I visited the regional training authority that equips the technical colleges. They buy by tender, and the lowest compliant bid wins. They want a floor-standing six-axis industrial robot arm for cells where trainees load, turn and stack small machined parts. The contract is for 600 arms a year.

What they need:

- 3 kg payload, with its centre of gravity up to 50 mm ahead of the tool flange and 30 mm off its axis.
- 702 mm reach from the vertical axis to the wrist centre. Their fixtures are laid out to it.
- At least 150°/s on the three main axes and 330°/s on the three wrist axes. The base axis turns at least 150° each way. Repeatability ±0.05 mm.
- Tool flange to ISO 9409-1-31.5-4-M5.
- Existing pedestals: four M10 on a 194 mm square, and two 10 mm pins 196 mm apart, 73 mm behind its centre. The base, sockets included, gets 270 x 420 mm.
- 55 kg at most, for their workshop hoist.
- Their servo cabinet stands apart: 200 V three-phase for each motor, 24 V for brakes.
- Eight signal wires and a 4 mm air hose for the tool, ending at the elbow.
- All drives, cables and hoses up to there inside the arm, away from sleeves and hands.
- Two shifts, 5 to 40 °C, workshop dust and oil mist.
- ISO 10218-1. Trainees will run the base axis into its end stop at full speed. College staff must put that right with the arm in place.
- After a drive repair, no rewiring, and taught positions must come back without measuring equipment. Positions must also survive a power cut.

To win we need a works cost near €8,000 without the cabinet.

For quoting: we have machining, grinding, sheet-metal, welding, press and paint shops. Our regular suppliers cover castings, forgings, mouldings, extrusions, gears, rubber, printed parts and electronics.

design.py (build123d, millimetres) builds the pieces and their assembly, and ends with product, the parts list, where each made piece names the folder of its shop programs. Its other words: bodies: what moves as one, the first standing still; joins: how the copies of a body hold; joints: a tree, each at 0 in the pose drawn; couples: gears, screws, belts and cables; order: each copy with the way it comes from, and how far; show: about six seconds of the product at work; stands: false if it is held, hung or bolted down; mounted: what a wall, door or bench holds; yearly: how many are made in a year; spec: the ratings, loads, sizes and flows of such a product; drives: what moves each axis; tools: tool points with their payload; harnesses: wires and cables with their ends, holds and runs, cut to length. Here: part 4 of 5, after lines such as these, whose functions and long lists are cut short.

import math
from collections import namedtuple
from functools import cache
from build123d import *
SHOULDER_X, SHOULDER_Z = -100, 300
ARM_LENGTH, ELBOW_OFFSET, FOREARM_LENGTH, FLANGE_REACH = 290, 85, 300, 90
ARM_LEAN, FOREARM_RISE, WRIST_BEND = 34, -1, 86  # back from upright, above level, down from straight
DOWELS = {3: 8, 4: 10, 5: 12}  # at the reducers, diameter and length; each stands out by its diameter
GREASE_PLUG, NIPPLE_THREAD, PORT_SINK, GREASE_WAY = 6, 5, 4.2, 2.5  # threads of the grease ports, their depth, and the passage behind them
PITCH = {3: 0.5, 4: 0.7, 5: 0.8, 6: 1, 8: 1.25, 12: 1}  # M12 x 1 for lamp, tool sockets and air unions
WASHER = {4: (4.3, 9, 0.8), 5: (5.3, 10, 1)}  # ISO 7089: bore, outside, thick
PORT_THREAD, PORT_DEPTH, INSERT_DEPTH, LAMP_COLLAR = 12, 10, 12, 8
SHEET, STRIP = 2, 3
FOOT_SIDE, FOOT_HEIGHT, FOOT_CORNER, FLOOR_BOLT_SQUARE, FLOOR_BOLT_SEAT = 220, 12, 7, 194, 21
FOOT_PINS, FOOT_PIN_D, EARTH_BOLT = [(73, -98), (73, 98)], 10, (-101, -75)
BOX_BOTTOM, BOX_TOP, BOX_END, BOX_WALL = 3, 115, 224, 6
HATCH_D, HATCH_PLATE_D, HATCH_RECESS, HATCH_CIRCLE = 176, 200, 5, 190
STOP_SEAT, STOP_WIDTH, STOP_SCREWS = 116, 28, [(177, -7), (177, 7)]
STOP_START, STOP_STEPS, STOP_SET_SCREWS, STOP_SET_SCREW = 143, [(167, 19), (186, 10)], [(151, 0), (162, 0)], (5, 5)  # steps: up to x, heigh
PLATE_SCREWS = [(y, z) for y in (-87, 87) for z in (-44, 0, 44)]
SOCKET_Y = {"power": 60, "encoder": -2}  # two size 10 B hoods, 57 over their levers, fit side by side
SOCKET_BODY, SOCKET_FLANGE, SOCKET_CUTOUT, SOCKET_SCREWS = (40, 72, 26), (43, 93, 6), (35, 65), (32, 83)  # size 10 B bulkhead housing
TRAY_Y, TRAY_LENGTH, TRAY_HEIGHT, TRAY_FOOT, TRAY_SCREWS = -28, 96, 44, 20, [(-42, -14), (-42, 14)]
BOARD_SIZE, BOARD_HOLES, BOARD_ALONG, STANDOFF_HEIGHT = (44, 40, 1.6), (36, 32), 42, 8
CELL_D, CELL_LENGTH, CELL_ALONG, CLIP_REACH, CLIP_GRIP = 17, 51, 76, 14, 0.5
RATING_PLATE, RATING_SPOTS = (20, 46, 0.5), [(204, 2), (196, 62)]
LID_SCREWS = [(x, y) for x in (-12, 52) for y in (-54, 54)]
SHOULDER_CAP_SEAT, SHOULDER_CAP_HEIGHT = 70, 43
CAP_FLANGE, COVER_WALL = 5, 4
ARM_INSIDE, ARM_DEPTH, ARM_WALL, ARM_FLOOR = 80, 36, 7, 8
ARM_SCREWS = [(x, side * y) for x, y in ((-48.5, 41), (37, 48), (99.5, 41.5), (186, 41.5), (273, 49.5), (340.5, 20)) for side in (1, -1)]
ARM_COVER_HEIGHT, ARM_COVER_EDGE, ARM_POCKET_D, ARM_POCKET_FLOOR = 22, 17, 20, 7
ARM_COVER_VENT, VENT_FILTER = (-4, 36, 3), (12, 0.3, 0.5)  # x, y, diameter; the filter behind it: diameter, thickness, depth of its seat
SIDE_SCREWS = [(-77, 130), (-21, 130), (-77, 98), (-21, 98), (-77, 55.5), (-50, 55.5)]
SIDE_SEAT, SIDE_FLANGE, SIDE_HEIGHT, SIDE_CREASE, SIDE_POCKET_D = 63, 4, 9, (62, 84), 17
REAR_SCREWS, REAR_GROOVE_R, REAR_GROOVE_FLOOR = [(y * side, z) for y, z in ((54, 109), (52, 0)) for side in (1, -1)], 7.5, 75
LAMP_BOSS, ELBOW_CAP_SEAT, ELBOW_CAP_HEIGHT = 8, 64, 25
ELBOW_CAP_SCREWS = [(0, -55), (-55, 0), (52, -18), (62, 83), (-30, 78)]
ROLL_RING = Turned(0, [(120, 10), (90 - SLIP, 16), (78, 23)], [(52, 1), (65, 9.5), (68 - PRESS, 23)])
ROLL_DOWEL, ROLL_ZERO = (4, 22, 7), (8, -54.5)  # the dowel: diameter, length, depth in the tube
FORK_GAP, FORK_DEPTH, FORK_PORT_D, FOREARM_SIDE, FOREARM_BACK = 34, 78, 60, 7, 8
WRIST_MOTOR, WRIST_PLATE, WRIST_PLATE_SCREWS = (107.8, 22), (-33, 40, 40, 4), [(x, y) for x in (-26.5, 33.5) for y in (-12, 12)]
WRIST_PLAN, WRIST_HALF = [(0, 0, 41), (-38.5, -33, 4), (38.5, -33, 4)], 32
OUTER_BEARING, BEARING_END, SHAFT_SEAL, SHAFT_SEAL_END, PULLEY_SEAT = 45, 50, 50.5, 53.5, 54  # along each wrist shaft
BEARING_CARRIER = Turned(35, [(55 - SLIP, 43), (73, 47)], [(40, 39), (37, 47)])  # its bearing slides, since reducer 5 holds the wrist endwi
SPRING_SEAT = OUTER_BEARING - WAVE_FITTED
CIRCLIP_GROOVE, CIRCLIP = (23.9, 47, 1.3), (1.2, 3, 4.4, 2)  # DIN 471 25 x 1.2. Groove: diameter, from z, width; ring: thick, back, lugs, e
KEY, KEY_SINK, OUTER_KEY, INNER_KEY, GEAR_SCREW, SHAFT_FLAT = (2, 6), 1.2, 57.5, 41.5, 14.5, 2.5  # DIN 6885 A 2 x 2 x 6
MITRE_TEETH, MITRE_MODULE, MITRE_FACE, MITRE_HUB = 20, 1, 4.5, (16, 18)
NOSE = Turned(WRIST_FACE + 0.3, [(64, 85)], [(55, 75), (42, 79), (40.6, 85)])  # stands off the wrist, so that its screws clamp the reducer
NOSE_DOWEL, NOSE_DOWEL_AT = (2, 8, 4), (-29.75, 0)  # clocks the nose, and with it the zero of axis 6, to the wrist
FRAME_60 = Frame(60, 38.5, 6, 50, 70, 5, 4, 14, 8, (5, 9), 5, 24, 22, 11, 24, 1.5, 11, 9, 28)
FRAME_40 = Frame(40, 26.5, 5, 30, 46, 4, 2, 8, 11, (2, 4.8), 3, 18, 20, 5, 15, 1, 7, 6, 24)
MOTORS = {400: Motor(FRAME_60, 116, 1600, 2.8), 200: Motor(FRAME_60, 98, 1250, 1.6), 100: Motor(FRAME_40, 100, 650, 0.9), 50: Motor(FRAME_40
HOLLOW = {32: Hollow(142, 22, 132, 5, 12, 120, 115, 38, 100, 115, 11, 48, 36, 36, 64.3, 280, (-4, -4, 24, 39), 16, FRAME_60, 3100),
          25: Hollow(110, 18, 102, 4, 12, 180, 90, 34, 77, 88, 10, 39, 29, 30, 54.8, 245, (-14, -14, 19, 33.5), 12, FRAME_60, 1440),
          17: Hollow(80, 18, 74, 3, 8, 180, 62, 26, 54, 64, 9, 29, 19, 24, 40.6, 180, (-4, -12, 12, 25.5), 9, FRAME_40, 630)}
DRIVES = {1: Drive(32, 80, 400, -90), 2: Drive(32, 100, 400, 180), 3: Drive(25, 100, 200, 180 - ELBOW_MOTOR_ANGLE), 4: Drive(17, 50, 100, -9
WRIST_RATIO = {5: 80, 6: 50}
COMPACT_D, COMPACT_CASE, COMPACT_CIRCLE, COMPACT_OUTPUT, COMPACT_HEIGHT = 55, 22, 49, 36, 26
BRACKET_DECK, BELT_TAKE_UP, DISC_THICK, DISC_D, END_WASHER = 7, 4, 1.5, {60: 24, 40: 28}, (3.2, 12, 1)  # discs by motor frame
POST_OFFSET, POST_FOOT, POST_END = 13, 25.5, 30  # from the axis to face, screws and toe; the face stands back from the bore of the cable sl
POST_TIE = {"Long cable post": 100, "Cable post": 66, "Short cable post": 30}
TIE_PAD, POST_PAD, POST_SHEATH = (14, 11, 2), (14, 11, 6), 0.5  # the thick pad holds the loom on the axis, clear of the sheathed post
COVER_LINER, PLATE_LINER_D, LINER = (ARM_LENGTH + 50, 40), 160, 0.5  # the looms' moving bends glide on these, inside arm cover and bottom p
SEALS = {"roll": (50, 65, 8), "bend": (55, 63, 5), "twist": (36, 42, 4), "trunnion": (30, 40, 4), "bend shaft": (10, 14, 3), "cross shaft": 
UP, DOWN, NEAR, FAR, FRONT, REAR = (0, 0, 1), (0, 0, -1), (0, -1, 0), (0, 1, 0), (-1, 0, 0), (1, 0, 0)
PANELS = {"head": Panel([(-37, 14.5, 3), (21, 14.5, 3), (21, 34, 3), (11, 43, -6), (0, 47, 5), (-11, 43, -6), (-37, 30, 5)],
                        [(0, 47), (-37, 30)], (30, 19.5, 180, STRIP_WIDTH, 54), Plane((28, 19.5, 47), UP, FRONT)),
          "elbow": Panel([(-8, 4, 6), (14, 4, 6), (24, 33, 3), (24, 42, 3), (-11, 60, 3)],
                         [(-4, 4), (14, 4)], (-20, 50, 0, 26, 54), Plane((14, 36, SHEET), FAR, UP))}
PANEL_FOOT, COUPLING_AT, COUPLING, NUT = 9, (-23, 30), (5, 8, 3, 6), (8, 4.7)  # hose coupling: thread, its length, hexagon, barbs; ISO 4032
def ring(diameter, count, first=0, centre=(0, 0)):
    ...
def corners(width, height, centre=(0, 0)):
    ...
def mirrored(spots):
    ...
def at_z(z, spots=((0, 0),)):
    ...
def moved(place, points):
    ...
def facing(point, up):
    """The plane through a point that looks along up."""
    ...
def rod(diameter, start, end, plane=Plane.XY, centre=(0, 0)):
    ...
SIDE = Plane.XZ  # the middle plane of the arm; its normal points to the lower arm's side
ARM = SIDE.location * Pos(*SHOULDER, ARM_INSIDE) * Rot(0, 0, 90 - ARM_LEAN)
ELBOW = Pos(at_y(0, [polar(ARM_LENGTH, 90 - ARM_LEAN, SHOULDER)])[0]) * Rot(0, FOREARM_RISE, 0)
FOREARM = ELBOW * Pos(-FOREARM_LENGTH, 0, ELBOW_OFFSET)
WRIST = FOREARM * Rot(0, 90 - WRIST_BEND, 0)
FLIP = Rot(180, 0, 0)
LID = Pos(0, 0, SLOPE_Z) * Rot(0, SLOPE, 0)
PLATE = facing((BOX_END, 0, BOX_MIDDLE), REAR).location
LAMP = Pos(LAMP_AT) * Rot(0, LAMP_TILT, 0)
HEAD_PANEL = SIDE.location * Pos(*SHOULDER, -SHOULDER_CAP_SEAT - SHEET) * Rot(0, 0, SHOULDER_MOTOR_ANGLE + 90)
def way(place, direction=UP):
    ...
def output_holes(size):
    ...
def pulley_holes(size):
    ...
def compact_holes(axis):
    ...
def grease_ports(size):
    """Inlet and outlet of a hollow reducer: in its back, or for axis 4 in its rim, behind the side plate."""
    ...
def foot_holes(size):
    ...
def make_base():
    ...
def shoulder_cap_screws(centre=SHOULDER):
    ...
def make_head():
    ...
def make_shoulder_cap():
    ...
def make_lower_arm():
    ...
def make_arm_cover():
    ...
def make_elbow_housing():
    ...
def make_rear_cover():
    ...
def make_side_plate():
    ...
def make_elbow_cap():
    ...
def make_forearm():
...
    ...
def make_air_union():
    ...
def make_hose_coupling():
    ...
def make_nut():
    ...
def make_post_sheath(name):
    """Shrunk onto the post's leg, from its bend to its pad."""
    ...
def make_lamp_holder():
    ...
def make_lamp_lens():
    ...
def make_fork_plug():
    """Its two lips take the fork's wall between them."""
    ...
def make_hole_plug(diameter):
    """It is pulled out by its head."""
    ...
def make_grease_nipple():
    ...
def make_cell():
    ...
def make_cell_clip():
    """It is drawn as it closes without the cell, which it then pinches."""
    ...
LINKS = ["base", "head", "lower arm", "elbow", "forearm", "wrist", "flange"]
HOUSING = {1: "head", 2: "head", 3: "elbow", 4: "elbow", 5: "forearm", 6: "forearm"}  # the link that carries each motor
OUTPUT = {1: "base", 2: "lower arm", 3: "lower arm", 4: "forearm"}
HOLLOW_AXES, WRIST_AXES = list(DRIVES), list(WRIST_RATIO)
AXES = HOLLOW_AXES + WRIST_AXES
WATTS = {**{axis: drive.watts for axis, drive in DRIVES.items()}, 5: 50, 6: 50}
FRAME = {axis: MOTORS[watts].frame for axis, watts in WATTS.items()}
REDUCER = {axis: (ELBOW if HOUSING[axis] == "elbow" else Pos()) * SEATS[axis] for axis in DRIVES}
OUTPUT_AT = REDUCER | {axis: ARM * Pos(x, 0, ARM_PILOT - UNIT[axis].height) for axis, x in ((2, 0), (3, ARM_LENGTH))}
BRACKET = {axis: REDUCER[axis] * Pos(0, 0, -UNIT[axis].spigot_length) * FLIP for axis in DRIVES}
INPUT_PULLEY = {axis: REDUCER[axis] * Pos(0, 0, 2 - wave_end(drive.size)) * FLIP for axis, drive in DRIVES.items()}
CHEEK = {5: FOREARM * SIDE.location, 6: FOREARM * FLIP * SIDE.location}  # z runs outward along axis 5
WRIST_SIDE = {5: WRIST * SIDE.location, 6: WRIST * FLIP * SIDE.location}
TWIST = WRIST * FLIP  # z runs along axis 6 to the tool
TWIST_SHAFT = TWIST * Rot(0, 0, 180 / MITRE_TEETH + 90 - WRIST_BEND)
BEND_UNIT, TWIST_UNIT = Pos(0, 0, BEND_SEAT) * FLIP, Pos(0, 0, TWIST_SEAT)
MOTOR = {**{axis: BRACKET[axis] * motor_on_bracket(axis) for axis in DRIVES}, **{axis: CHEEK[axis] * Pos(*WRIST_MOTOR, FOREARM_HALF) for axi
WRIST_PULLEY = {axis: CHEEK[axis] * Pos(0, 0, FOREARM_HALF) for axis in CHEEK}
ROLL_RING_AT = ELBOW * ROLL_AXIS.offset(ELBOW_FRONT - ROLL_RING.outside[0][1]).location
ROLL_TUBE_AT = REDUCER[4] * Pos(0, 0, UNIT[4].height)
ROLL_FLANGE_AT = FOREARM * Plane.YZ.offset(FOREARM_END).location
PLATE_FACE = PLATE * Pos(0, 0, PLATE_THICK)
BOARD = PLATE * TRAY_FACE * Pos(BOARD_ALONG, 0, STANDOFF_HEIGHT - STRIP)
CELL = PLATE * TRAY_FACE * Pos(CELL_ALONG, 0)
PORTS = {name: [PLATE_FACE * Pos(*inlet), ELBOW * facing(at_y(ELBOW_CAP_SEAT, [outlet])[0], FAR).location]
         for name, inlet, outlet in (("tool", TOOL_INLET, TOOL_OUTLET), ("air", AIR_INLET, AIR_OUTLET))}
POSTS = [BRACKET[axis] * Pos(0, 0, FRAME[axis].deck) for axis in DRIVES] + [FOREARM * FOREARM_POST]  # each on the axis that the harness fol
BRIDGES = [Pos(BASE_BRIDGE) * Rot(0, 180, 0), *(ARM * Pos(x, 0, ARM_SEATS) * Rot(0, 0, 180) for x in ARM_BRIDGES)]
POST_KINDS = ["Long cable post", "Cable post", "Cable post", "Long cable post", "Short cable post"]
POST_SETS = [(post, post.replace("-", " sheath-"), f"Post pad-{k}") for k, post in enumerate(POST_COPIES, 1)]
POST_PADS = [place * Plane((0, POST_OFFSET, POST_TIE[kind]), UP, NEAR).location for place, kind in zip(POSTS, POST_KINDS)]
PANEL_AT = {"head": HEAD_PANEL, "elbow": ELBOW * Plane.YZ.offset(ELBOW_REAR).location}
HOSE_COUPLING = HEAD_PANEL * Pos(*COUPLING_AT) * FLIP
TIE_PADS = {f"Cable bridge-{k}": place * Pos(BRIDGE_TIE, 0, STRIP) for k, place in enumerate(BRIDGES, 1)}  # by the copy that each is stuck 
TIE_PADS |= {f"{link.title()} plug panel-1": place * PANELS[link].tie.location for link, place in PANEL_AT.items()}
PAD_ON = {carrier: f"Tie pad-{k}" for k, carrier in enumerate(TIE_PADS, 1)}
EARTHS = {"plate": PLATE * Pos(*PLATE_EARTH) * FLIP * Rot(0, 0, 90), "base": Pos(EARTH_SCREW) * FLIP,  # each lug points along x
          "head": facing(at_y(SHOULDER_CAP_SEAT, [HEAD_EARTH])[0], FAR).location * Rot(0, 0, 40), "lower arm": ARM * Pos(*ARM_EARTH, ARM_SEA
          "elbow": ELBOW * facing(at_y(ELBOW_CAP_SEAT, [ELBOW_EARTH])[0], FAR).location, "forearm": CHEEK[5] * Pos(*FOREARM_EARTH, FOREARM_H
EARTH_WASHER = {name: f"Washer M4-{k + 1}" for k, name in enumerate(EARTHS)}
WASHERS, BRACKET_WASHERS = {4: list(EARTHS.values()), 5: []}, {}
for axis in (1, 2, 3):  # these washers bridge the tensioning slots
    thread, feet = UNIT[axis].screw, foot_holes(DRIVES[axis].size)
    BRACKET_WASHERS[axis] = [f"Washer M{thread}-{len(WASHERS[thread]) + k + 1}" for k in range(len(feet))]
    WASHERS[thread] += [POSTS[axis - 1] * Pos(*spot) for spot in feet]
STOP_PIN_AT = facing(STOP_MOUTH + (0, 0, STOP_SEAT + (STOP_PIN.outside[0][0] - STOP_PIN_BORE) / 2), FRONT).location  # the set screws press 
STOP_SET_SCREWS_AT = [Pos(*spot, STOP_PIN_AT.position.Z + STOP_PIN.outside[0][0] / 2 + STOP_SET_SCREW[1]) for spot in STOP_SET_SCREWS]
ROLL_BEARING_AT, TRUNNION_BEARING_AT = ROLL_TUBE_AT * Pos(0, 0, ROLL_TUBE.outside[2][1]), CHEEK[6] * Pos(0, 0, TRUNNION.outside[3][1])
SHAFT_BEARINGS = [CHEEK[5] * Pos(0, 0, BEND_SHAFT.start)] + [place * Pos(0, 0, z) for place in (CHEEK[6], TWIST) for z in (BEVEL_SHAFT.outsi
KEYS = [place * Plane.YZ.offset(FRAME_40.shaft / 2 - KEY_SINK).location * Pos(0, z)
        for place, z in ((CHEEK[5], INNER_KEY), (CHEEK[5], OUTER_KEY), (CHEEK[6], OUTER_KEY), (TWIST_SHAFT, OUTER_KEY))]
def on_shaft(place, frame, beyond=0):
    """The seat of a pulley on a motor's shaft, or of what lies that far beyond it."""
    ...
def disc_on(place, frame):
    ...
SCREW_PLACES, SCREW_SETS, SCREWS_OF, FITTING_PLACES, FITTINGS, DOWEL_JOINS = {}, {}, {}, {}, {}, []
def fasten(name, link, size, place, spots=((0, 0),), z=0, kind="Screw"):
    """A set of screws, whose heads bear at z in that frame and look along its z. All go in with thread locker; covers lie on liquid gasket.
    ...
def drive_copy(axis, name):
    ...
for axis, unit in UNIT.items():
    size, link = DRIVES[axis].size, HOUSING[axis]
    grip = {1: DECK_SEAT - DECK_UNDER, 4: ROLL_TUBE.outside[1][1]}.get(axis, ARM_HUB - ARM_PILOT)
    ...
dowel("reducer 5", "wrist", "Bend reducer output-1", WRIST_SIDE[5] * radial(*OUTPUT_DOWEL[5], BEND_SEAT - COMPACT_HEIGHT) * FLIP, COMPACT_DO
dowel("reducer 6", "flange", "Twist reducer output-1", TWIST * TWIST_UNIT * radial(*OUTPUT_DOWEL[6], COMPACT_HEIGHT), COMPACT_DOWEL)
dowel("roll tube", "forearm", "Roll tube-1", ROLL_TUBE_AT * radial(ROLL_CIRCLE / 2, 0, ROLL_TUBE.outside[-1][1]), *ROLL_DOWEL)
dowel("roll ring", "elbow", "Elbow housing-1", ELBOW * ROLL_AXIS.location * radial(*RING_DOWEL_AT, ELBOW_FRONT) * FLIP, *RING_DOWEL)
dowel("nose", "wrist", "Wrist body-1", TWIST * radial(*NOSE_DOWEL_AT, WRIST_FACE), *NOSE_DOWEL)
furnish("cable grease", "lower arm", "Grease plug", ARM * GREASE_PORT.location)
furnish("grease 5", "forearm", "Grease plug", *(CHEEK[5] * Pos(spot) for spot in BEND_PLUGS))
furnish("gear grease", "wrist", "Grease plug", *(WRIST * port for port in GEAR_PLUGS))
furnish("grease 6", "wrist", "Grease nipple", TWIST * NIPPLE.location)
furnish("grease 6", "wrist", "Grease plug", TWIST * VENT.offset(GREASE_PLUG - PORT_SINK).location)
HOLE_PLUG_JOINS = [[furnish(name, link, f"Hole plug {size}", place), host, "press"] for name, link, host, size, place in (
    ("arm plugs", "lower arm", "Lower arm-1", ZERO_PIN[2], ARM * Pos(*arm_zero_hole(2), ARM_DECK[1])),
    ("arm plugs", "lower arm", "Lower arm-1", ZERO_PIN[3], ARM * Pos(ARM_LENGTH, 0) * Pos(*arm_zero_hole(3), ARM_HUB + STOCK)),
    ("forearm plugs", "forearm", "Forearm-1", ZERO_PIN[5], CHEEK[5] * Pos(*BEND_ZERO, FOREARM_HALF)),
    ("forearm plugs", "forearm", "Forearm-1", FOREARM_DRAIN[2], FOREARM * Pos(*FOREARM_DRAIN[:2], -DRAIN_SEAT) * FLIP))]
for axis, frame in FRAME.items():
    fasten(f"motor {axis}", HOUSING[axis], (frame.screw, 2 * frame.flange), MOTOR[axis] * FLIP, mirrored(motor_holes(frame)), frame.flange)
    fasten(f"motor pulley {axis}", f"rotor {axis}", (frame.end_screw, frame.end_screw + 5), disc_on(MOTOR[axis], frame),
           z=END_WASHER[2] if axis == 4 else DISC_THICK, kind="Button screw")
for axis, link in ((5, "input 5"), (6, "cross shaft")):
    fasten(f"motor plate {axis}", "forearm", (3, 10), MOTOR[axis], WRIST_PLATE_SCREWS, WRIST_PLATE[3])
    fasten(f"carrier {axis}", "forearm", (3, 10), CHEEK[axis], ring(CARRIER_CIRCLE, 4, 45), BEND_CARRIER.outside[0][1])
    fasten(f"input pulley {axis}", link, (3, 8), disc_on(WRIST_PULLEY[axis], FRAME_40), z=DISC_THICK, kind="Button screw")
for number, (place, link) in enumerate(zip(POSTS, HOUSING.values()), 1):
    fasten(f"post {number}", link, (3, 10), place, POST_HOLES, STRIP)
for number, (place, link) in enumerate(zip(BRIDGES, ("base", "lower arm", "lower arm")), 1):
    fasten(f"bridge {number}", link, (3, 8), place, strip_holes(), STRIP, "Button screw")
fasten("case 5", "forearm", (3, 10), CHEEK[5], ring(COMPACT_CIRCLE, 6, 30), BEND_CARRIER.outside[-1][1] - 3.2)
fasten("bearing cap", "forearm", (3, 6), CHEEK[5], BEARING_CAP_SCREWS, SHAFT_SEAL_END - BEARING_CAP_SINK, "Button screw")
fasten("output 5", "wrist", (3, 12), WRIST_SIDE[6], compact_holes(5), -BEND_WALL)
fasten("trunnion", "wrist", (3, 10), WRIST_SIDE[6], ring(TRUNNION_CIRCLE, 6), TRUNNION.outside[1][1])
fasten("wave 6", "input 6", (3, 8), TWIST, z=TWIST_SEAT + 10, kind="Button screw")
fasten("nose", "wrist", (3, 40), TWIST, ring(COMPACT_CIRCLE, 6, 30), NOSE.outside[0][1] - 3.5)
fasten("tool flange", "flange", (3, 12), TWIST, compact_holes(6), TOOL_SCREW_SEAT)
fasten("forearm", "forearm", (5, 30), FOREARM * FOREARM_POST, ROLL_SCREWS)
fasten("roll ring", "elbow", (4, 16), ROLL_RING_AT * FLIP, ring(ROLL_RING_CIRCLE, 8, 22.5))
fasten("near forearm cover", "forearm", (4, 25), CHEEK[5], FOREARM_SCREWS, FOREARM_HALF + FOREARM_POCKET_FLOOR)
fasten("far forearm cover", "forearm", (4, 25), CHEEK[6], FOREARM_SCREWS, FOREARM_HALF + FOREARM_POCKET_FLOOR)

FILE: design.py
fasten("side plate", "elbow", (4, 10), ELBOW * SIDE.location, SIDE_SCREWS, SIDE_SEAT + SIDE_FLANGE)
fasten("rear cover", "elbow", (4, 12), ELBOW * Plane.YZ.location, REAR_SCREWS, REAR_GROOVE_FLOOR)
fasten("elbow cap", "elbow", (4, 12), ELBOW * FLIP * SIDE.location, mirrored(ELBOW_CAP_SCREWS), ELBOW_CAP_SEAT + CAP_FLANGE)
fasten("arm cover", "lower arm", (4, 16), ARM, ARM_SCREWS, ARM_DEPTH + ARM_POCKET_FLOOR)
fasten("shoulder cap", "head", (4, 12), FLIP * SIDE.location, mirrored(shoulder_cap_screws()), SHOULDER_CAP_SEAT + CAP_FLANGE)
fasten("head panel", "head", (4, 8), HEAD_PANEL * FLIP, mirrored(PANELS["head"].screws), kind="Button screw")
fasten("elbow panel", "elbow", (4, 8), PANEL_AT["elbow"], PANELS["elbow"].screws, SHEET, "Button screw")
fasten("head lid", "head", (4, 8), LID, LID_SCREWS, SHEET, "Button screw")
fasten("stop block", "base", (6, 16), Pos(), STOP_SCREWS, STOP_SEAT + STOP_STEPS[-1][1])
fasten("bottom plate", "base", (4, 8), FLIP, ring(HATCH_CIRCLE, 4, 45), SHEET - HATCH_RECESS, "Button screw")
fasten("connector plate", "base", (4, 10), PLATE_FACE, PLATE_SCREWS, kind="Button screw")
fasten("sockets", "base", (4, 10), PLATE_FACE, socket_screws(), SOCKET_FLANGE[2], "Button screw")
fasten("tray", "base", (3, 8), PLATE_FACE, TRAY_SCREWS, kind="Button screw")
fasten("cell clip", "base", (3, 6), CELL, [(CLIP_REACH, 0)], STRIP, "Button screw")
for name, place in EARTHS.items():
    fasten(f"{name} earth", name if name in LINKS else "base", (4, 8), place, z=WASHER[4][2], kind="Button screw")
fasten("board", "base", (3, 8), BOARD, corners(*BOARD_HOLES), BOARD_SIZE[2], "Button screw")


def copies(piece, places):
    return [place * piece for place in places]


def screws(thread, length, kind="Screw"):
    return copies(make_screw(kind, thread, length), SCREW_PLACES[kind, thread, length])


def dowels(diameter, length, sunk=None):
    return copies(make_diamond_pin(diameter, length, sunk or length - diameter), FITTING_PLACES[f"Diamond pin {diameter}x{length}"])


def posts(name, make=make_cable_post):
    return copies(make(name), [place * Rot(0, 0, 90) * Pos(POST_OFFSET, 0) for place, kind in zip(POSTS, POST_KINDS) if kind == name])


def motor_parts(make, watts):
    return copies(make(watts), [MOTOR[axis] for axis in AXES if WATTS[axis] == watts])


def reducer_parts(make, size, places=REDUCER, z=0):
    return copies(make(size), [places[axis] * Pos(0, 0, z) for axis in DRIVES if DRIVES[axis].size == size])


def reducer_belts(size):
    unit = HOLLOW[size]
    return reducer_parts(lambda _: make_belt(unit.teeth, unit.frame, unit.centres), size, BRACKET, unit.frame.deck - belt_middle(unit.frame))


WRIST_BELT = Pos(0, 0, belt_middle(FRAME_40)) * Rot(0, 0, math.degrees(math.atan2(WRIST_MOTOR[1], WRIST_MOTOR[0])))
LARGE_SHAFTS, SMALL_SHAFTS = [MOTOR[axis] for axis in (1, 2, 3)], [MOTOR[axis] for axis in (4, 5, 6)] + list(WRIST_PULLEY.values())

if __name__ == "__main__":
    assembly = Compound(children=[
        Pos() * make_base(),  # Base-1
        Pos(0, 0, HATCH_RECESS - SHEET) * make_bottom_plate(),  # Bottom plate-1
        Pos(0, 0, HATCH_RECESS) * rod(PLATE_LINER_D, 0, LINER),  # Plate liner-1
        Pos(0, 0, STOP_SEAT) * make_stop_block(),  # Stop block-1
        STOP_PIN_AT * make_stop_pin(),  # Stop pin-1
        *copies(make_set_screw(*STOP_SET_SCREW), STOP_SET_SCREWS_AT),  # Set screw M5
        Pos(*EARTH_BOLT, FOOT_HEIGHT) * make_ring(8.4, 16, 1.6),  # Washer M8-1
        Pos(*EARTH_BOLT, FOOT_HEIGHT + 1.6) * make_earth_bolt(),  # Earth bolt-1
        *copies(make_ring(*WASHER[4]), WASHERS[4]),  # Washer M4
        *copies(make_ring(*WASHER[5]), WASHERS[5]),  # Washer M5
        *copies(block(*RATING_PLATE[:2], 0, RATING_PLATE[2], corner=2), [Pos(*spot, BOX_TOP) for spot in RATING_SPOTS]),  # Rating plate
        PLATE * make_connector_plate(),  # Connector plate-1
        PLATE_FACE * Pos(SOCKET_Y["power"], 0) * make_socket_housing(),  # Power socket housing-1
        PLATE_FACE * Pos(SOCKET_Y["power"], 0) * make_socket_insert(male=True),  # Power socket insert-1
        PLATE_FACE * Pos(SOCKET_Y["encoder"], 0) * make_socket_housing(),  # Encoder socket housing-1
        PLATE_FACE * Pos(SOCKET_Y["encoder"], 0) * make_socket_insert(male=False),  # Encoder socket insert-1
        *copies(make_tool_socket(), PORTS["tool"]),  # Tool socket
        *copies(make_air_union(), PORTS["air"]),  # Air union
        PLATE * Pos(TRAY_Y, 0) * Rot(0, 180, 0) * make_battery_tray(),  # Battery tray-1
        *copies(make_ring(3, 4.2, STANDOFF_HEIGHT), [BOARD * Pos(*spot, -STANDOFF_HEIGHT) for spot in corners(*BOARD_HOLES)]),  # Standoff
        BOARD * make_battery_board(),  # Battery board-1
        CELL * make_cell(),  # Battery-1
        CELL * make_cell_clip(),  # Battery clip-1
        Pos() * make_head(),  # Head-1
        LID * make_head_lid(),  # Head lid-1
        Pos(SHOULDER_X, SHOULDER_CAP_SEAT, SHOULDER_Z) * make_shoulder_cap(),  # Shoulder cap-1
        ARM * make_lower_arm(),  # Lower arm-1
        ARM * Pos(0, 0, ARM_DEPTH) * make_arm_cover(),  # Arm cover-1
        ARM * Pos(ARM_LENGTH / 2, 0, ARM_DEPTH + ARM_COVER_HEIGHT - COVER_WALL) * block(*COVER_LINER, -LINER, 0, corner=5),  # Cover liner-1
        ARM * Pos(*ARM_COVER_VENT[:2], ARM_DEPTH + ARM_COVER_HEIGHT - COVER_WALL + VENT_FILTER[2]) * rod(VENT_FILTER[0], -VENT_FILTER[1], 0),  # Vent filter-1
        *copies(make_set_screw(GREASE_PLUG, GREASE_PLUG), FITTING_PLACES["Grease plug"]),  # Grease plug
        *copies(make_hole_plug(4), FITTING_PLACES["Hole plug 4"]),  # Hole plug 4
        *copies(make_hole_plug(5), FITTING_PLACES["Hole plug 5"]),  # Hole plug 5
        ELBOW * make_elbow_housing(),  # Elbow housing-1
        ELBOW * make_rear_cover(),  # Rear cover-1
        ELBOW * SIDE.offset(SIDE_SEAT).location * make_side_plate(),  # Side plate-1
        ELBOW * Pos(0, ELBOW_CAP_SEAT, 0) * make_elbow_cap(),  # Elbow cap-1
        ELBOW * LAMP * make_lamp_holder(),  # Lamp holder-1
        ELBOW * LAMP * make_lamp_lens(),  # Lamp lens-1
        ROLL_RING_AT * make_roll_ring(),  # Roll ring-1
        ROLL_RING_AT * Pos(0, 0, ROLL_RING.inside[0][1]) * make_seal(*SEALS["roll"]),  # Roll seal-1
        ROLL_BEARING_AT * make_inner_ring("6909"),  # Roll bearing inner-1
        ROLL_BEARING_AT * make_outer_ring("6909"),  # Roll bearing outer-1
        ROLL_TUBE_AT * make_roll_tube(),  # Roll tube-1
        ROLL_FLANGE_AT * make_roll_flange(),  # Roll flange-1
        FOREARM * make_forearm(),  # Forearm-1
        *copies(make_forearm_cover(), WRIST_PULLEY.values()),  # Forearm cover
        FOREARM * Plane.YZ.offset(FORK_DEPTH).location * make_fork_plug(),  # Fork plug-1
        *copies(make_wrist_motor_plate(), [MOTOR[axis] for axis in WRIST_AXES]),  # Wrist motor plate
        CHEEK[5] * make_bend_carrier(),  # Bend carrier-1
        CHEEK[5] * make_bearing_cap(),  # Bearing cap-1
        CHEEK[5] * Pos(0, 0, OUTER_BEARING) * make_inner_ring("688"),  # Flanged bearing inner-1
        CHEEK[5] * Pos(0, 0, OUTER_BEARING) * make_flanged_ring(),  # Flanged bearing outer-1
        CHEEK[5] * make_bend_shaft(),  # Bend shaft-1
        CHEEK[5] * BEND_UNIT * make_compact_case(5),  # Bend reducer case-1
        WRIST_SIDE[5] * BEND_UNIT * make_compact_output(5),  # Bend reducer output-1
        CHEEK[5] * BEND_UNIT * make_compact_wave(5),  # Bend wave generator-1
        WRIST_SIDE[5] * Pos(0, 0, WRIST_HALF - SEALS["bend"][2]) * make_seal(*SEALS["bend"]),  # Bend seal-1
        CHEEK[6] * make_bearing_carrier(),  # Bearing carrier-1
        CHEEK[6] * Pos(0, 0, BEARING_CARRIER.start) * make_seal(*SEALS["trunnion"]),  # Trunnion seal-1
        CHEEK[5] * Pos(0, 0, SHAFT_SEAL) * make_seal(*SEALS["bend shaft"]),  # Bend shaft seal-1
        WRIST_SIDE[6] * Pos(0, 0, SHAFT_SEAL) * make_seal(*SEALS["cross shaft"]),  # Cross shaft seal-1
        TRUNNION_BEARING_AT * make_inner_ring("6805"),  # Trunnion bearing inner-1
        TRUNNION_BEARING_AT * make_outer_ring("6805"),  # Trunnion bearing outer-1
        WRIST_SIDE[6] * make_trunnion(),  # Trunnion-1
        WRIST_SIDE[6] * Pos(0, 0, sum(CIRCLIP_GROOVE[1:]) - CIRCLIP[0]) * make_circlip(),  # Circlip-1
        *copies(make_wave_spring(), [place * Pos(0, 0, SPRING_SEAT) for place in (WRIST_SIDE[6], TWIST)]),  # Wave spring
        WRIST * make_wrist_body(),  # Wrist body-1
        *copies(make_bevel_shaft(), [CHEEK[6], TWIST_SHAFT]),  # Bevel shaft
        *copies(make_mitre_gear(), [CHEEK[6], TWIST_SHAFT]),  # Mitre gear
        *copies(make_set_screw(3, 4), [place * facing((SHAFT_FLAT + 4, 0, GEAR_SCREW), REAR).location for place in (CHEEK[6], TWIST_SHAFT)]),  # Set screw
        *copies(make_inner_ring("688"), SHAFT_BEARINGS),  # Shaft bearing inner
        *copies(make_outer_ring("688"), SHAFT_BEARINGS),  # Shaft bearing outer
        *copies(make_key(), KEYS),  # Key
        *copies(make_spacer(), CHEEK.values()),  # Spacer
        *copies(make_distance_tube(), [CHEEK[6], TWIST_SHAFT]),  # Distance tube
        TWIST * make_cartridge(),  # Cartridge-1
        TWIST * TWIST_UNIT * make_compact_case(6),  # Twist reducer case-1
        TWIST * TWIST_UNIT * make_compact_output(6),  # Twist reducer output-1
        TWIST_SHAFT * TWIST_UNIT * make_compact_wave(6),  # Twist wave generator-1
        *copies(make_ring(*END_WASHER), [TWIST * TWIST_UNIT * Pos(0, 0, 9), disc_on(MOTOR[4], FRAME_40)]),  # End washer
        TWIST * make_nose(),  # Nose-1
        TWIST * Pos(0, 0, NOSE.inside[0][1]) * make_seal(*SEALS["twist"]),  # Twist seal-1
        *copies(make_grease_nipple(), FITTING_PLACES["Grease nipple"]),  # Grease nipple
        TWIST * make_tool_flange(),  # Tool flange-1
        *reducer_parts(make_hollow_case, 32),  # Reducer 32 case
        *reducer_parts(make_hollow_output, 32, OUTPUT_AT),  # Reducer 32 output
        *reducer_parts(make_hollow_wave, 32),  # Reducer 32 wave generator
        *reducer_parts(make_hollow_seal, 32, z=HOLLOW[32].flange - 3),  # Reducer 32 seal
        *reducer_parts(make_reducer_pulley, 32, INPUT_PULLEY),  # Input pulley 32
        *reducer_parts(make_sleeve, 32),  # Cable sleeve 32
        *reducer_belts(32),  # Belt 32
        *copies(make_motor_bracket(1), [BRACKET[1], BRACKET[2]]),  # Motor bracket 32
        *reducer_parts(make_hollow_case, 25),  # Reducer 25 case
        *reducer_parts(make_hollow_output, 25, OUTPUT_AT),  # Reducer 25 output
        *reducer_parts(make_hollow_wave, 25),  # Reducer 25 wave generator
        *reducer_parts(make_hollow_seal, 25, z=HOLLOW[25].flange - 3),  # Reducer 25 seal
        *reducer_parts(make_reducer_pulley, 25, INPUT_PULLEY),  # Input pulley 25
        *reducer_parts(make_sleeve, 25),  # Cable sleeve 25
        *reducer_belts(25),  # Belt 25
        BRACKET[3] * make_motor_bracket(3),  # Motor bracket 25-1
        *reducer_parts(make_hollow_case, 17),  # Reducer 17 case
        *reducer_parts(make_hollow_output, 17, OUTPUT_AT),  # Reducer 17 output
        *reducer_parts(make_hollow_wave, 17),  # Reducer 17 wave generator
        *reducer_parts(make_hollow_seal, 17, z=HOLLOW[17].flange - 3),  # Reducer 17 seal
        *reducer_parts(make_reducer_pulley, 17, INPUT_PULLEY),  # Input pulley 17
        *reducer_parts(make_sleeve, 17),  # Cable sleeve 17
        *reducer_belts(17),  # Belt 17
        BRACKET[4] * make_motor_bracket(4),  # Motor bracket 17-1
        *copies(make_belt(FRAME_40.teeth, FRAME_40, math.hypot(*WRIST_MOTOR)), [place * WRIST_BELT for place in WRIST_PULLEY.values()]),  # Wrist belt
        *motor_parts(make_stator, 400),  # Motor 400 W stator
        *motor_parts(make_rotor, 400),  # Motor 400 W rotor
        *motor_parts(make_brake, 400),  # Motor 400 W brake
        *motor_parts(make_encoder, 400),  # Motor 400 W encoder
        *motor_parts(make_stator, 200),  # Motor 200 W stator
        *motor_parts(make_rotor, 200),  # Motor 200 W rotor
        *motor_parts(make_brake, 200),  # Motor 200 W brake
        *motor_parts(make_encoder, 200),  # Motor 200 W encoder
        *motor_parts(make_stator, 100),  # Motor 100 W stator
        *motor_parts(make_rotor, 100),  # Motor 100 W rotor
        *motor_parts(make_brake, 100),  # Motor 100 W brake
        *motor_parts(make_encoder, 100),  # Motor 100 W encoder
        *motor_parts(make_stator, 50),  # Motor 50 W stator
        *motor_parts(make_rotor, 50),  # Motor 50 W rotor
        *motor_parts(make_brake, 50),  # Motor 50 W brake
        *motor_parts(make_encoder, 50),  # Motor 50 W encoder
        *copies(make_motor_pulley(FRAME_60), [on_shaft(place, FRAME_60) for place in LARGE_SHAFTS]),  # Large pulley
        *copies(make_pulley_disc(FRAME_60), [disc_on(place, FRAME_60) for place in LARGE_SHAFTS]),  # Large pulley disc
        *copies(make_motor_pulley(FRAME_40), [on_shaft(place, FRAME_40) for place in SMALL_SHAFTS]),  # Small pulley
        *copies(make_pulley_disc(FRAME_40), [disc_on(place, FRAME_40) for place in SMALL_SHAFTS[1:]]),  # Small pulley disc
        *posts("Long cable post"),  # Long cable post
        *posts("Cable post"),  # Cable post
        *posts("Short cable post"),  # Short cable post
        *posts("Long cable post", make_post_sheath),  # Long cable post sheath
        *posts("Cable post", make_post_sheath),  # Cable post sheath
        *posts("Short cable post", make_post_sheath),  # Short cable post sheath
        *copies(block(*POST_PAD[:2], 0, POST_PAD[2]), POST_PADS),  # Post pad
        *copies(make_cable_bridge(), BRIDGES),  # Cable bridge
        PANEL_AT["head"] * make_plug_panel("head"),  # Head plug panel-1
        PANEL_AT["elbow"] * make_plug_panel("elbow"),  # Elbow plug panel-1
        HOSE_COUPLING * make_hose_coupling(),  # Hose coupling-1
        HEAD_PANEL * Pos(*COUPLING_AT, SHEET) * make_nut(),  # Nut M5-1
        *copies(block(*TIE_PAD[:2], 0, TIE_PAD[2]), TIE_PADS.values()),  # Tie pad
        *dowels(*NOSE_DOWEL),  # Diamond pin 2x8
        *dowels(3, 8),  # Diamond pin 3x8
        *dowels(4, 10),  # Diamond pin 4x10
        *dowels(*ROLL_DOWEL),  # Diamond pin 4x22
        *dowels(5, 12),  # Diamond pin 5x12
        *screws(3, 10),  # Screw M3x10
        *screws(3, 12),  # Screw M3x12
        *screws(3, 25),  # Screw M3x25
        *screws(3, 30),  # Screw M3x30
        *screws(3, 40),  # Screw M3x40
        *screws(4, 10),  # Screw M4x10
        *screws(4, 12),  # Screw M4x12
        *screws(4, 16),  # Screw M4x16
        *screws(4, 25),  # Screw M4x25
        *screws(4, 35),  # Screw M4x35
        *screws(5, 12),  # Screw M5x12
        *screws(5, 20),  # Screw M5x20
        *screws(5, 30),  # Screw M5x30
        *screws(5, 35),  # Screw M5x35
        *screws(6, 16),  # Screw M6x16
        *screws(3, 6, "Button screw"),  # Button screw M3x6
        *screws(3, 8, "Button screw"),  # Button screw M3x8
        *screws(3, 10, "Button screw"),  # Button screw M3x10
        *screws(3, 16, "Button screw"),  # Button screw M3x16
        *screws(4, 8, "Button screw"),  # Button screw M4x8
        *screws(4, 10, "Button screw"),  # Button screw M4x10
        *screws(5, 10, "Button screw"),  # Button screw M5x10
    ])


# ================================================================ the product
PAINT, CAST, ALLOY = "#e9e4da paint", "aluminium A356", "aluminium 6061-T6"
STEEL, SOFT_STEEL, SHEET_STEEL = "steel C45", "structural steel S355", "steel DC01"

MADE = {("cast iron", PAINT): ["Base"],
        (CAST, PAINT): ["Head", "Shoulder cap", "Lower arm", "Arm cover", "Elbow housing", "Rear cover", "Side plate", "Elbow cap", "Forearm", "Forearm cover", "Wrist body"],
        (ALLOY, PAINT): ["Nose"],
        ("aluminium 5052-H32", PAINT): ["Head lid"],
        (ALLOY, "aluminium"): ["Bend carrier", "Cartridge", "Large pulley", "Small pulley",
                               *(f"{name} {size}" for name in ("Input pulley", "Motor bracket") for size in HOLLOW)],
        (STEEL, PAINT): ["Stop block", "Roll ring", "Roll flange"],
        (SOFT_STEEL, "blackened steel"): ["Stop pin"],
        (STEEL, "blackened steel"): ["Roll tube", "Trunnion", "Bearing carrier", "Bearing cap", "Bend shaft", "Bevel shaft", "Spacer", "Distance tube", "Tool flange"],
        ("mild steel S235", PAINT): ["Connector plate"],
        (SHEET_STEEL, "zinc steel"): ["Bottom plate", "Large pulley disc", "Small pulley disc", "Head plug panel", "Elbow plug panel"],
        ("FR4", "green plastic"): ["Battery board"],
        ("mild steel S235", "zinc steel"): ["Wrist motor plate", "Battery tray", *POST_TIE, "Cable bridge"],
        ("acetal (POM)", "white plastic"): [f"Cable sleeve {size}" for size in HOLLOW]}


def bought(name, grams, material="steel", finish="steel", threads=()):
    return {"bought": name, "grams": round(grams, 1), "material": material, "finish": finish, **({"threads": threads} if threads else {})}


def threads(thread, start, end, spots=((0, 0),), male=False):
    return [{"male": male, "d": thread, "pitch": PITCH[thread], "from": [*spot, start], "to": [*spot, end]} for spot in spots]


def piece_list():
    pieces = {name: {"folder": name.lower().replace(" ", "_"), "material": material, "finish": finish} for (material, finish), names in MADE.items() for name in names}
    for kind, thread, length in SCREW_PLACES:
        finish = PAINT if thread == 4 and length <= 25 else "zinc steel"  # the cover screws are painted with the arm
        pieces[f"{kind} M{thread}x{length}"] = {"bought": f"{'ISO4762' if kind == 'Screw' else 'ISO7380'} M{thread}x{length}", "finish": finish}
    for watts, motor in MOTORS.items():
        name, end = f"AC servo motor {watts} W 200 V {motor.amps} A, {motor.frame.side} mm frame, short keyed shaft, 24 V brake, absolute encoder", shaft_end(motor.frame)
        pieces[f"Motor {watts} W stator"] = bought(name, 0.5 * motor.grams, finish="black paint")
        pieces[f"Motor {watts} W rotor"] = bought(name, 0.2 * motor.grams, threads=threads(motor.frame.end_screw, end, end - 10))
        pieces[f"Motor {watts} W brake"] = bought(name, 0.25 * motor.grams, finish="dark grey paint")
        pieces[f"Motor {watts} W encoder"] = bought(name, 0.05 * motor.grams, "PBT-GF30", "black plastic")
    for size, unit in HOLLOW.items():
        ratios = " and ".join(f"{drive.ratio}:1 on axis {axis}" for axis, drive in DRIVES.items() if drive.size == size)
        name = f"hollow-shaft strain wave reducer size {size} with crossed roller bearing, {ratios}"
        ports = [{"male": False, "d": thread, "pitch": PITCH[thread], "from": list(port.position), "to": list(moved(port, at_z(-PORT_SINK))[0])}
                 for port, thread in zip(grease_ports(size), (NIPPLE_THREAD, GREASE_PLUG))]
        pieces[f"Reducer {size} case"] = bought(name, 0.42 * unit.grams, threads=threads(unit.screw, -unit.spigot_length, 9 - unit.spigot_length, mirrored(foot_holes(size))) + ports)
        pieces[f"Reducer {size} output"] = bought(name, 0.42 * unit.grams, threads=threads(unit.screw, unit.height, unit.height - 2.6 * unit.screw, output_holes(size)))
        pieces[f"Reducer {size} wave generator"] = bought(name, 0.157 * unit.grams, threads=threads(3, -wave_end(size), 8 - wave_end(size), pulley_holes(size)))
        pieces[f"Reducer {size} seal"] = bought(name, 0.003 * unit.grams, "rubber NBR", "black rubber")
        pieces[f"Belt {size}"] = bought(f"timing belt HTD {unit.belt}-5M-{unit.frame.belt}", unit.belt * unit.frame.belt / 260, "rubber CR", "black rubber")
    for axis, label in ((5, "Bend"), (6, "Twist")):
        name = f"compact strain wave reducer size 14 with crossed roller bearing, {WRIST_RATIO[axis]}:1"
        pieces[f"{label} reducer case"] = bought(name, 200, threads=threads(3, 0, 8, ring(COMPACT_CIRCLE, 6, 30)) if axis == 5 else ())
        pieces[f"{label} reducer output"] = bought(name, 105, threads=threads(3, COMPACT_HEIGHT, COMPACT_HEIGHT - 8, compact_holes(axis)))
        pieces[f"{label} wave generator"] = bought(name, 45)
    for label, sizes in SEALS.items():
        pieces[f"{label.capitalize()} seal"] = bought("radial lip seal {} x {} x {}".format(*sizes), (sizes[1] ** 2 - sizes[0] ** 2) * sizes[2] / 700, "rubber NBR", "black rubber")
    for half in ("inner", "outer"):
        pieces[f"Shaft bearing {half}"] = bought("sealed ball bearing 688-2RS C3, 8 x 16 x 5", 2)
        pieces[f"Flanged bearing {half}"] = bought("sealed flanged ball bearing F688-2RS C3, 8 x 16 x 5, flange 18 x 1.1", 2.2)
        pieces[f"Trunnion bearing {half}"] = bought("sealed ball bearing 6805-2RS, 25 x 37 x 7", 11)
        pieces[f"Roll bearing {half}"] = bought("sealed ball bearing 6909-2RS C3, 45 x 68 x 12", 65)
    for label, contact in (("Power", "pin"), ("Encoder", "sleeve")):
        name = f"heavy-duty bulkhead socket size 10 B, 42 crimp {contact} contacts 250 V 10 A and a leading earth contact"
        pieces[f"{label} socket housing"] = bought(name, 110, "aluminium", "dark grey paint")
        pieces[f"{label} socket insert"] = bought(name, 70, "PC", "grey plastic")
    pieces |= {f"{name} sheath": bought("PTFE heat-shrink sleeve 16 mm, cut to length", length / 25, "PTFE", "white plastic") for name, length in POST_TIE.items()}
    pieces |= {f"Diamond pin {size}x{length}": bought(f"diamond locating pin {size} x {length}, hardened, shank m6, head f7", size ** 2 * length / 180)
               for size, length, *_ in (NOSE_DOWEL, *DOWELS.items(), ROLL_DOWEL)}
    port, lamp = threads(PORT_THREAD, 0, -PORT_DEPTH, male=True), "LED indicator lamp 24 V 0.5 W"
    return pieces | {
        "Lamp holder": bought(lamp, 12, "PA6", "black plastic", port), "Lamp lens": bought(lamp, 4, "PC", "#e6e2ea plastic"),
        "Tool socket": bought("M12 panel socket, 8 pins 30 V 2 A, with a header at its back", 15, "brass", "chrome", port),
        "Air union": bought("bulkhead push-in union for 4 mm air hose", 35, "brass", "brass", port),
        "Mitre gear": bought(f"hardened mitre gear, module {MITRE_MODULE}, {MITRE_TEETH} teeth, bore 6", 14,
                             threads=[{"male": False, "d": 3, "pitch": PITCH[3], "from": [MITRE_HUB[0] / 2, 0, GEAR_SCREW], "to": [3, 0, GEAR_SCREW]}]),
        "Wrist belt": bought("timing belt HTD 295-5M-6", 7, "rubber CR", "black rubber"),
        "Grease nipple": bought("grease nipple M5", 2, finish="zinc steel", threads=threads(NIPPLE_THREAD, 0, -3.2, male=True)),
        "Battery": bought("lithium cell ER17505 3.6 V with leads", 28, finish="purple plastic"),
        "Battery clip": bought("P-clip 16 mm", 2, "PA6", "white plastic") | {"flexible": True},
        "Tie pad": bought("self-adhesive rubber pad 14 x 11 x 2", 0.4, "rubber EPDM", "black rubber"),
        "Post pad": bought("self-adhesive rubber pad 14 x 11 x 6", 1.2, "rubber EPDM", "black rubber"),
        "Cover liner": bought("self-adhesive nylon wear tape 40 x 0.5, cut to length", 7.7, "PA6", "white plastic"),
        "Plate liner": bought("self-adhesive nylon wear film 0.5, cut to a disc of 160", 11.5, "PA6", "white plastic"),
        "Hose coupling": bought("bulkhead coupling M5 with two barbs for 4 mm air hose", 3, "brass", "brass", threads(COUPLING[0], 0, -COUPLING[1], male=True)),
        "Wave spring": bought("wave spring washer for a 16 mm bearing, 15.8 x 12.8 x 0.25, 2.3 free, 45 N at 1.6", 0.13) | {"flexible": True},
        "Circlip": bought("circlip DIN 471 25 x 1.2", 1.9, finish="blackened steel") | {"flexible": True},
        "Fork plug": bought("blanking plug 60 mm", 14, "rubber NBR", "black rubber"),
        "Hole plug 4": bought("rubber plug for a 4 mm hole", 0.1, "rubber NBR", "black rubber"),
        "Hole plug 5": bought("rubber plug for a 5 mm hole", 0.2, "rubber NBR", "black rubber"),
        "Vent filter": bought("self-adhesive oil-repellent vent membrane, acrylic on nylon fabric, 12 mm", 0.1, "PA6", "white plastic"),
        "Rating plate": bought("self-adhesive rating plate 20 x 46", 1.2, "aluminium", "aluminium"),
        "Key": bought("parallel key DIN 6885 A 2 x 2 x 6", 0.2), "End washer": bought("large washer 3.2 x 12 x 1", 0.8),
        "Set screw": {"bought": "ISO4026 M3x4"}, "Set screw M5": {"bought": "ISO4026 M5x5"}, "Grease plug": {"bought": "ISO4026 M6x6"},
        "Earth bolt": {"bought": "ISO4017 M8x12"}, "Nut M5": {"bought": "ISO4032 M5"},
        "Washer M8": {"bought": "ISO7089 M8"}, "Washer M5": {"bought": "ISO7089 M5"}, "Washer M4": {"bought": "ISO7089 M4"},
        "Standoff": {"bought": "STANDOFF M3x8"}}


def motor_copy(axis, part):
    return f"Motor {WATTS[axis]} W {part}-{2 if axis in (2, 6) else 1}"


def motor_pulley(axis):
    return f"Large pulley-{axis}" if FRAME[axis] is FRAME_60 else f"Small pulley-{axis - 3}"


def motor_disc(axis):
    return f"Large pulley disc-{axis}" if FRAME[axis] is FRAME_60 else "End washer-2" if axis == 4 else f"Small pulley disc-{axis - 4}"


def bearing(number, name="Shaft"):
    return [f"{name} bearing {half}-{number}" for half in ("inner", "outer")]


def body_list():
    bodies = {
        "base": ["Base-1"],
        "head": ["Head-1", "Head lid-1", "Shoulder cap-1", "Head plug panel-1", "Tie pad-4", "Hose coupling-1", "Nut M5-1"],
        "lower arm": ["Lower arm-1", "Arm cover-1", "Cover liner-1", "Vent filter-1", "Cable bridge-2", "Cable bridge-3", "Tie pad-2", "Tie pad-3"],
        "elbow": ["Elbow housing-1", "Rear cover-1", "Side plate-1", "Elbow cap-1", "Lamp holder-1", "Lamp lens-1", "Roll ring-1", "Roll seal-1",
                  "Roll bearing outer-1", "Tool socket-2", "Air union-2", "Elbow plug panel-1", "Tie pad-5"],
        "forearm": ["Forearm-1", "Forearm cover-1", "Forearm cover-2", "Fork plug-1", "Roll tube-1", "Roll flange-1", "Roll bearing inner-1", *POST_SETS[4],
                    "Wrist motor plate-1", "Wrist motor plate-2", "Wrist belt-1", "Wrist belt-2", "Bend carrier-1", "Bend reducer case-1", "Bearing carrier-1",
                    "Trunnion bearing outer-1", "Trunnion seal-1", "Flanged bearing outer-1", "Bearing cap-1", "Bend shaft seal-1"],
        "wrist": ["Wrist body-1", "Bend reducer output-1", "Bend seal-1", "Trunnion-1", "Trunnion bearing inner-1", "Cartridge-1", "Twist reducer case-1",
                  "Nose-1", "Twist seal-1", "Cross shaft seal-1", "Circlip-1", "Wave spring-1", "Wave spring-2",
                  *(f"Shaft bearing outer-{k + 1}" for k in range(len(SHAFT_BEARINGS)))],
        "flange": ["Tool flange-1", "Twist reducer output-1"],
        "input 5": ["Bend shaft-1", "Bend wave generator-1", "Key-1", "Key-2", "Spacer-1", "Small pulley-4", "Small pulley disc-3", "Shaft bearing inner-1", "Flanged bearing inner-1"],
        "cross shaft": ["Bevel shaft-1", "Mitre gear-1", "Set screw-1", "Key-3", "Spacer-2", "Small pulley-5", "Small pulley disc-4",
                        "Distance tube-1", "Shaft bearing inner-2", "Shaft bearing inner-3"],
        "input 6": ["Bevel shaft-2", "Mitre gear-2", "Set screw-2", "Key-4", "Twist wave generator-1", "End washer-1",
                    "Distance tube-2", "Shaft bearing inner-4", "Shaft bearing inner-5"]}
    for axis in AXES:
        bodies[HOUSING[axis]] += [motor_copy(axis, part) for part in ("stator", "brake", "encoder")]
        bodies[f"rotor {axis}"] = [motor_copy(axis, "rotor"), motor_pulley(axis), motor_disc(axis)]
    for axis in DRIVES:
        bodies[HOUSING[axis]] += [drive_copy(axis, name) for name in ("Reducer {} case", "Reducer {} seal", "Motor bracket {}", "Belt {}")]
        bodies[HOUSING[axis]] += [*POST_SETS[axis - 1], *BRACKET_WASHERS.get(axis, [])]
        bodies[OUTPUT[axis]] += [drive_copy(axis, name) for name in ("Reducer {} output", "Cable sleeve {}")]
        bodies[f"input {axis}"] = [drive_copy(axis, name) for name in ("Reducer {} wave generator", "Input pulley {}")]
    for link in LINKS[:5]:
        bodies[link].append(EARTH_WASHER[link])
    return {name: members + SCREWS_OF.get(name, []) for name, members in bodies.items()}


def hinge(name, on, moves, place, limits=None):
    return {"name": name, "type": "hinge", "on": on, "moves": moves, "at": place.position, "axis": way(place), **({"range": limits} if limits else {})}


# Axis 2 is counted forward from upright, axis 3 upward from square to the lower arm, axis 5 downward from straight.
# These are the controller's limits, which also keeps forearm and elbow off base and skirt; the dog of axis 1 meets the stop pin half a degree further on.
# Axis 3 stops short of the shoulder both ways. With axis 2 the forearm still swings from 150 degrees below level to 210 above.
LIMITS = {1: (-170, 170), 2: (-45, 150), 3: (-70, 190), 4: (-190, 190), 5: (-125, 125), 6: (-360, 360)}
POSE = {1: 0, 2: -ARM_LEAN, 3: FOREARM_RISE - ARM_LEAN, 4: 0, 5: WRIST_BEND, 6: 0}
RATINGS = {1: (114, 304, 210), 2: (137, 333, 180), 3: (60, 157, 225), 4: (16, 34, 375), 5: (7.8, 23, 375), 6: (5.4, 16, 500)}  # N m rated and peak, degrees a second
AXIS_AT = {1: REDUCER[1] * FLIP, 2: REDUCER[2], 3: REDUCER[3] * FLIP, 4: REDUCER[4], 5: CHEEK[5], 6: TWIST * TWIST_UNIT}


def joint_list():
    joints = [hinge(f"axis {axis}", LINKS[axis - 1], LINKS[axis], AXIS_AT[axis], [end - POSE[axis] for end in LIMITS[axis]]) for axis in AXES]
    joints += [hinge(f"rotor {axis}", HOUSING[axis], f"rotor {axis}", MOTOR[axis]) for axis in AXES]
    joints += [hinge(f"input {axis}", HOUSING[axis], f"input {axis}", REDUCER[axis]) for axis in DRIVES]
    return joints + [hinge("input 5", "forearm", "input 5", WRIST_PULLEY[5]), hinge("cross shaft", "wrist", "cross shaft", WRIST_PULLEY[6]),
                     hinge("input 6", "wrist", "input 6", TWIST * TWIST_UNIT)]


def couple_list():
    def reducer(axis, ratio, wave, output):
        return {"follows": f"input {axis}", "drive": f"axis {axis}", "ratio": ratio, "between": [wave, output], "unit": True}

    def belt(axis, shaft, pulley, name):
        return {"follows": f"rotor {axis}", "drive": shaft, "between": [motor_pulley(axis), pulley], "belt": name}

    couples = []
    for axis, drive in DRIVES.items():
        moving = "Reducer {} case" if HOUSING[axis] == LINKS[axis] else "Reducer {} output"
        couples += [reducer(axis, -drive.ratio, drive_copy(axis, "Reducer {} wave generator"), drive_copy(axis, moving)),
                    belt(axis, f"input {axis}", drive_copy(axis, "Input pulley {}"), drive_copy(axis, "Belt {}"))]
    # Axis 5 also rolls the cross shaft in its belt, by 1/50 of its angle at the flange; the couples leave that out
    return couples + [reducer(5, -WRIST_RATIO[5], "Bend wave generator-1", "Bend reducer output-1"), belt(5, "input 5", "Small pulley-4", "Wrist belt-1"),
                      reducer(6, -WRIST_RATIO[6], "Twist wave generator-1", "Twist reducer output-1"),
                      {"follows": "cross shaft", "drive": "input 6", "ratio": -1, "between": ["Mitre gear-1", "Mitre gear-2"]},
                      belt(6, "cross shaft", "Small pulley-5", "Wrist belt-2")]


def put(names, place=None, travel=40):
    """One step: the copies come in along the z of that frame, from its positive side unless the travel is negative."""
    step = {"put": [names] if isinstance(names, str) else names}
    return step if place is None else step | {"from": way(place) * math.copysign(1, travel), "travel": abs(travel)}


def group(name, *steps):
    return {"group": name, "steps": list(steps)}


def fit_reducer(axis):
    unit = [drive_copy(axis, "Reducer {} " + part) for part in ("case", "output", "wave generator", "seal")]
    bench = [put(unit), *FITTINGS[f"reducer {axis}"], put(drive_copy(axis, "Input pulley {}"), INPUT_PULLEY[axis]), SCREW_SETS[f"input pulley {axis}"]]
    fitted = [put(f"@reducer {axis}", REDUCER[axis], 110), SCREW_SETS[f"case {axis}"], put(drive_copy(axis, "Cable sleeve {}"), REDUCER[axis], 110)]
    (fitted if axis == 4 else bench).extend(FITTINGS[f"grease {axis}"])
    return [group(f"reducer {axis}", *bench), *fitted]


def padded_post(number):
    post, sheath, pad = POST_SETS[number - 1]
    return group(f"post {number}", put(post), put(sheath, POSTS[number - 1], 110), put(pad, POST_PADS[number - 1]))


def fit_motor(axis):
    place, hollow = MOTOR[axis], axis in DRIVES
    mount, belt = (drive_copy(axis, "Motor bracket {}"), drive_copy(axis, "Belt {}")) if hollow else (f"Wrist motor plate-{axis - 4}", f"Wrist belt-{axis - 4}")
    bench = [put([motor_copy(axis, part) for part in ("stator", "rotor", "brake", "encoder")]), put(mount, place), SCREW_SETS[f"motor {axis}"],
             put(motor_pulley(axis), place)]
    disc = cover(motor_disc(axis), f"motor pulley {axis}")
    if not hollow:
        return [group(f"motor {axis}", *bench), put(f"@motor {axis}", place, 100), put(belt, place), *disc,
                *cover(f"Small pulley disc-{axis - 2}", f"input pulley {axis}"), SCREW_SETS[f"motor plate {axis}"]]
    bench += [*disc, padded_post(axis), put(f"@post {axis}", place, -120), SCREW_SETS[f"post {axis}"]]
    washers = [put(BRACKET_WASHERS[axis], place, -8)] if axis in BRACKET_WASHERS else []
    # The belt is laid on the reducer's pulley in plain view. The motor's pulley is lowered into it at the slack end of the slots,
    # and a spring balance draws the motor back while the bracket's screws are tightened.
    lowered = [way(BRACKET[axis], move) for move in ((-BELT_TAKE_UP / 2, 0, 0), (0, 0, 16), (BELT_TAKE_UP / 2, 0, 0), (0, 0, 204))]
    return [put(belt, BRACKET[axis], 220), group(f"motor {axis}", *bench), {"put": [f"@motor {axis}"], "path": lowered}, *washers, SCREW_SETS[f"bracket {axis}"]]


def fit_bridge(number):
    return [*cover(f"Cable bridge-{number}", f"bridge {number}"), put(f"Tie pad-{number}", BRIDGES[number - 1])]


def fit_panel(link, *more):
    panel = f"{link.title()} plug panel-1"
    return [group(f"{link} panel", put(panel), put(PAD_ON[panel], TIE_PADS[panel], 80), *more), *cover(f"@{link} panel", f"{link} panel")]


def bevel_unit(name, number, housing, place):
    """Both bearings are pressed on by their inner rings; the housing slides over the outer rings."""
    return group(name, put(f"Bevel shaft-{number}"), put(f"Mitre gear-{number}", place, -20), put(f"Set screw-{number}", KEYS[number + 1], 12),
                 put(bearing(2 * number), place, 50), put(f"Distance tube-{number}", place, 50), put(housing, place, 50),
                 put(f"Wave spring-{number}", place), put(bearing(2 * number + 1), place))


def cover(name, screw_set):
    return [{"put": [name], "from": SCREW_SETS[screw_set]["from"], "travel": 110}, SCREW_SETS[screw_set]]


def fit_earth(name):
    return cover(EARTH_WASHER[name], f"{name} earth")
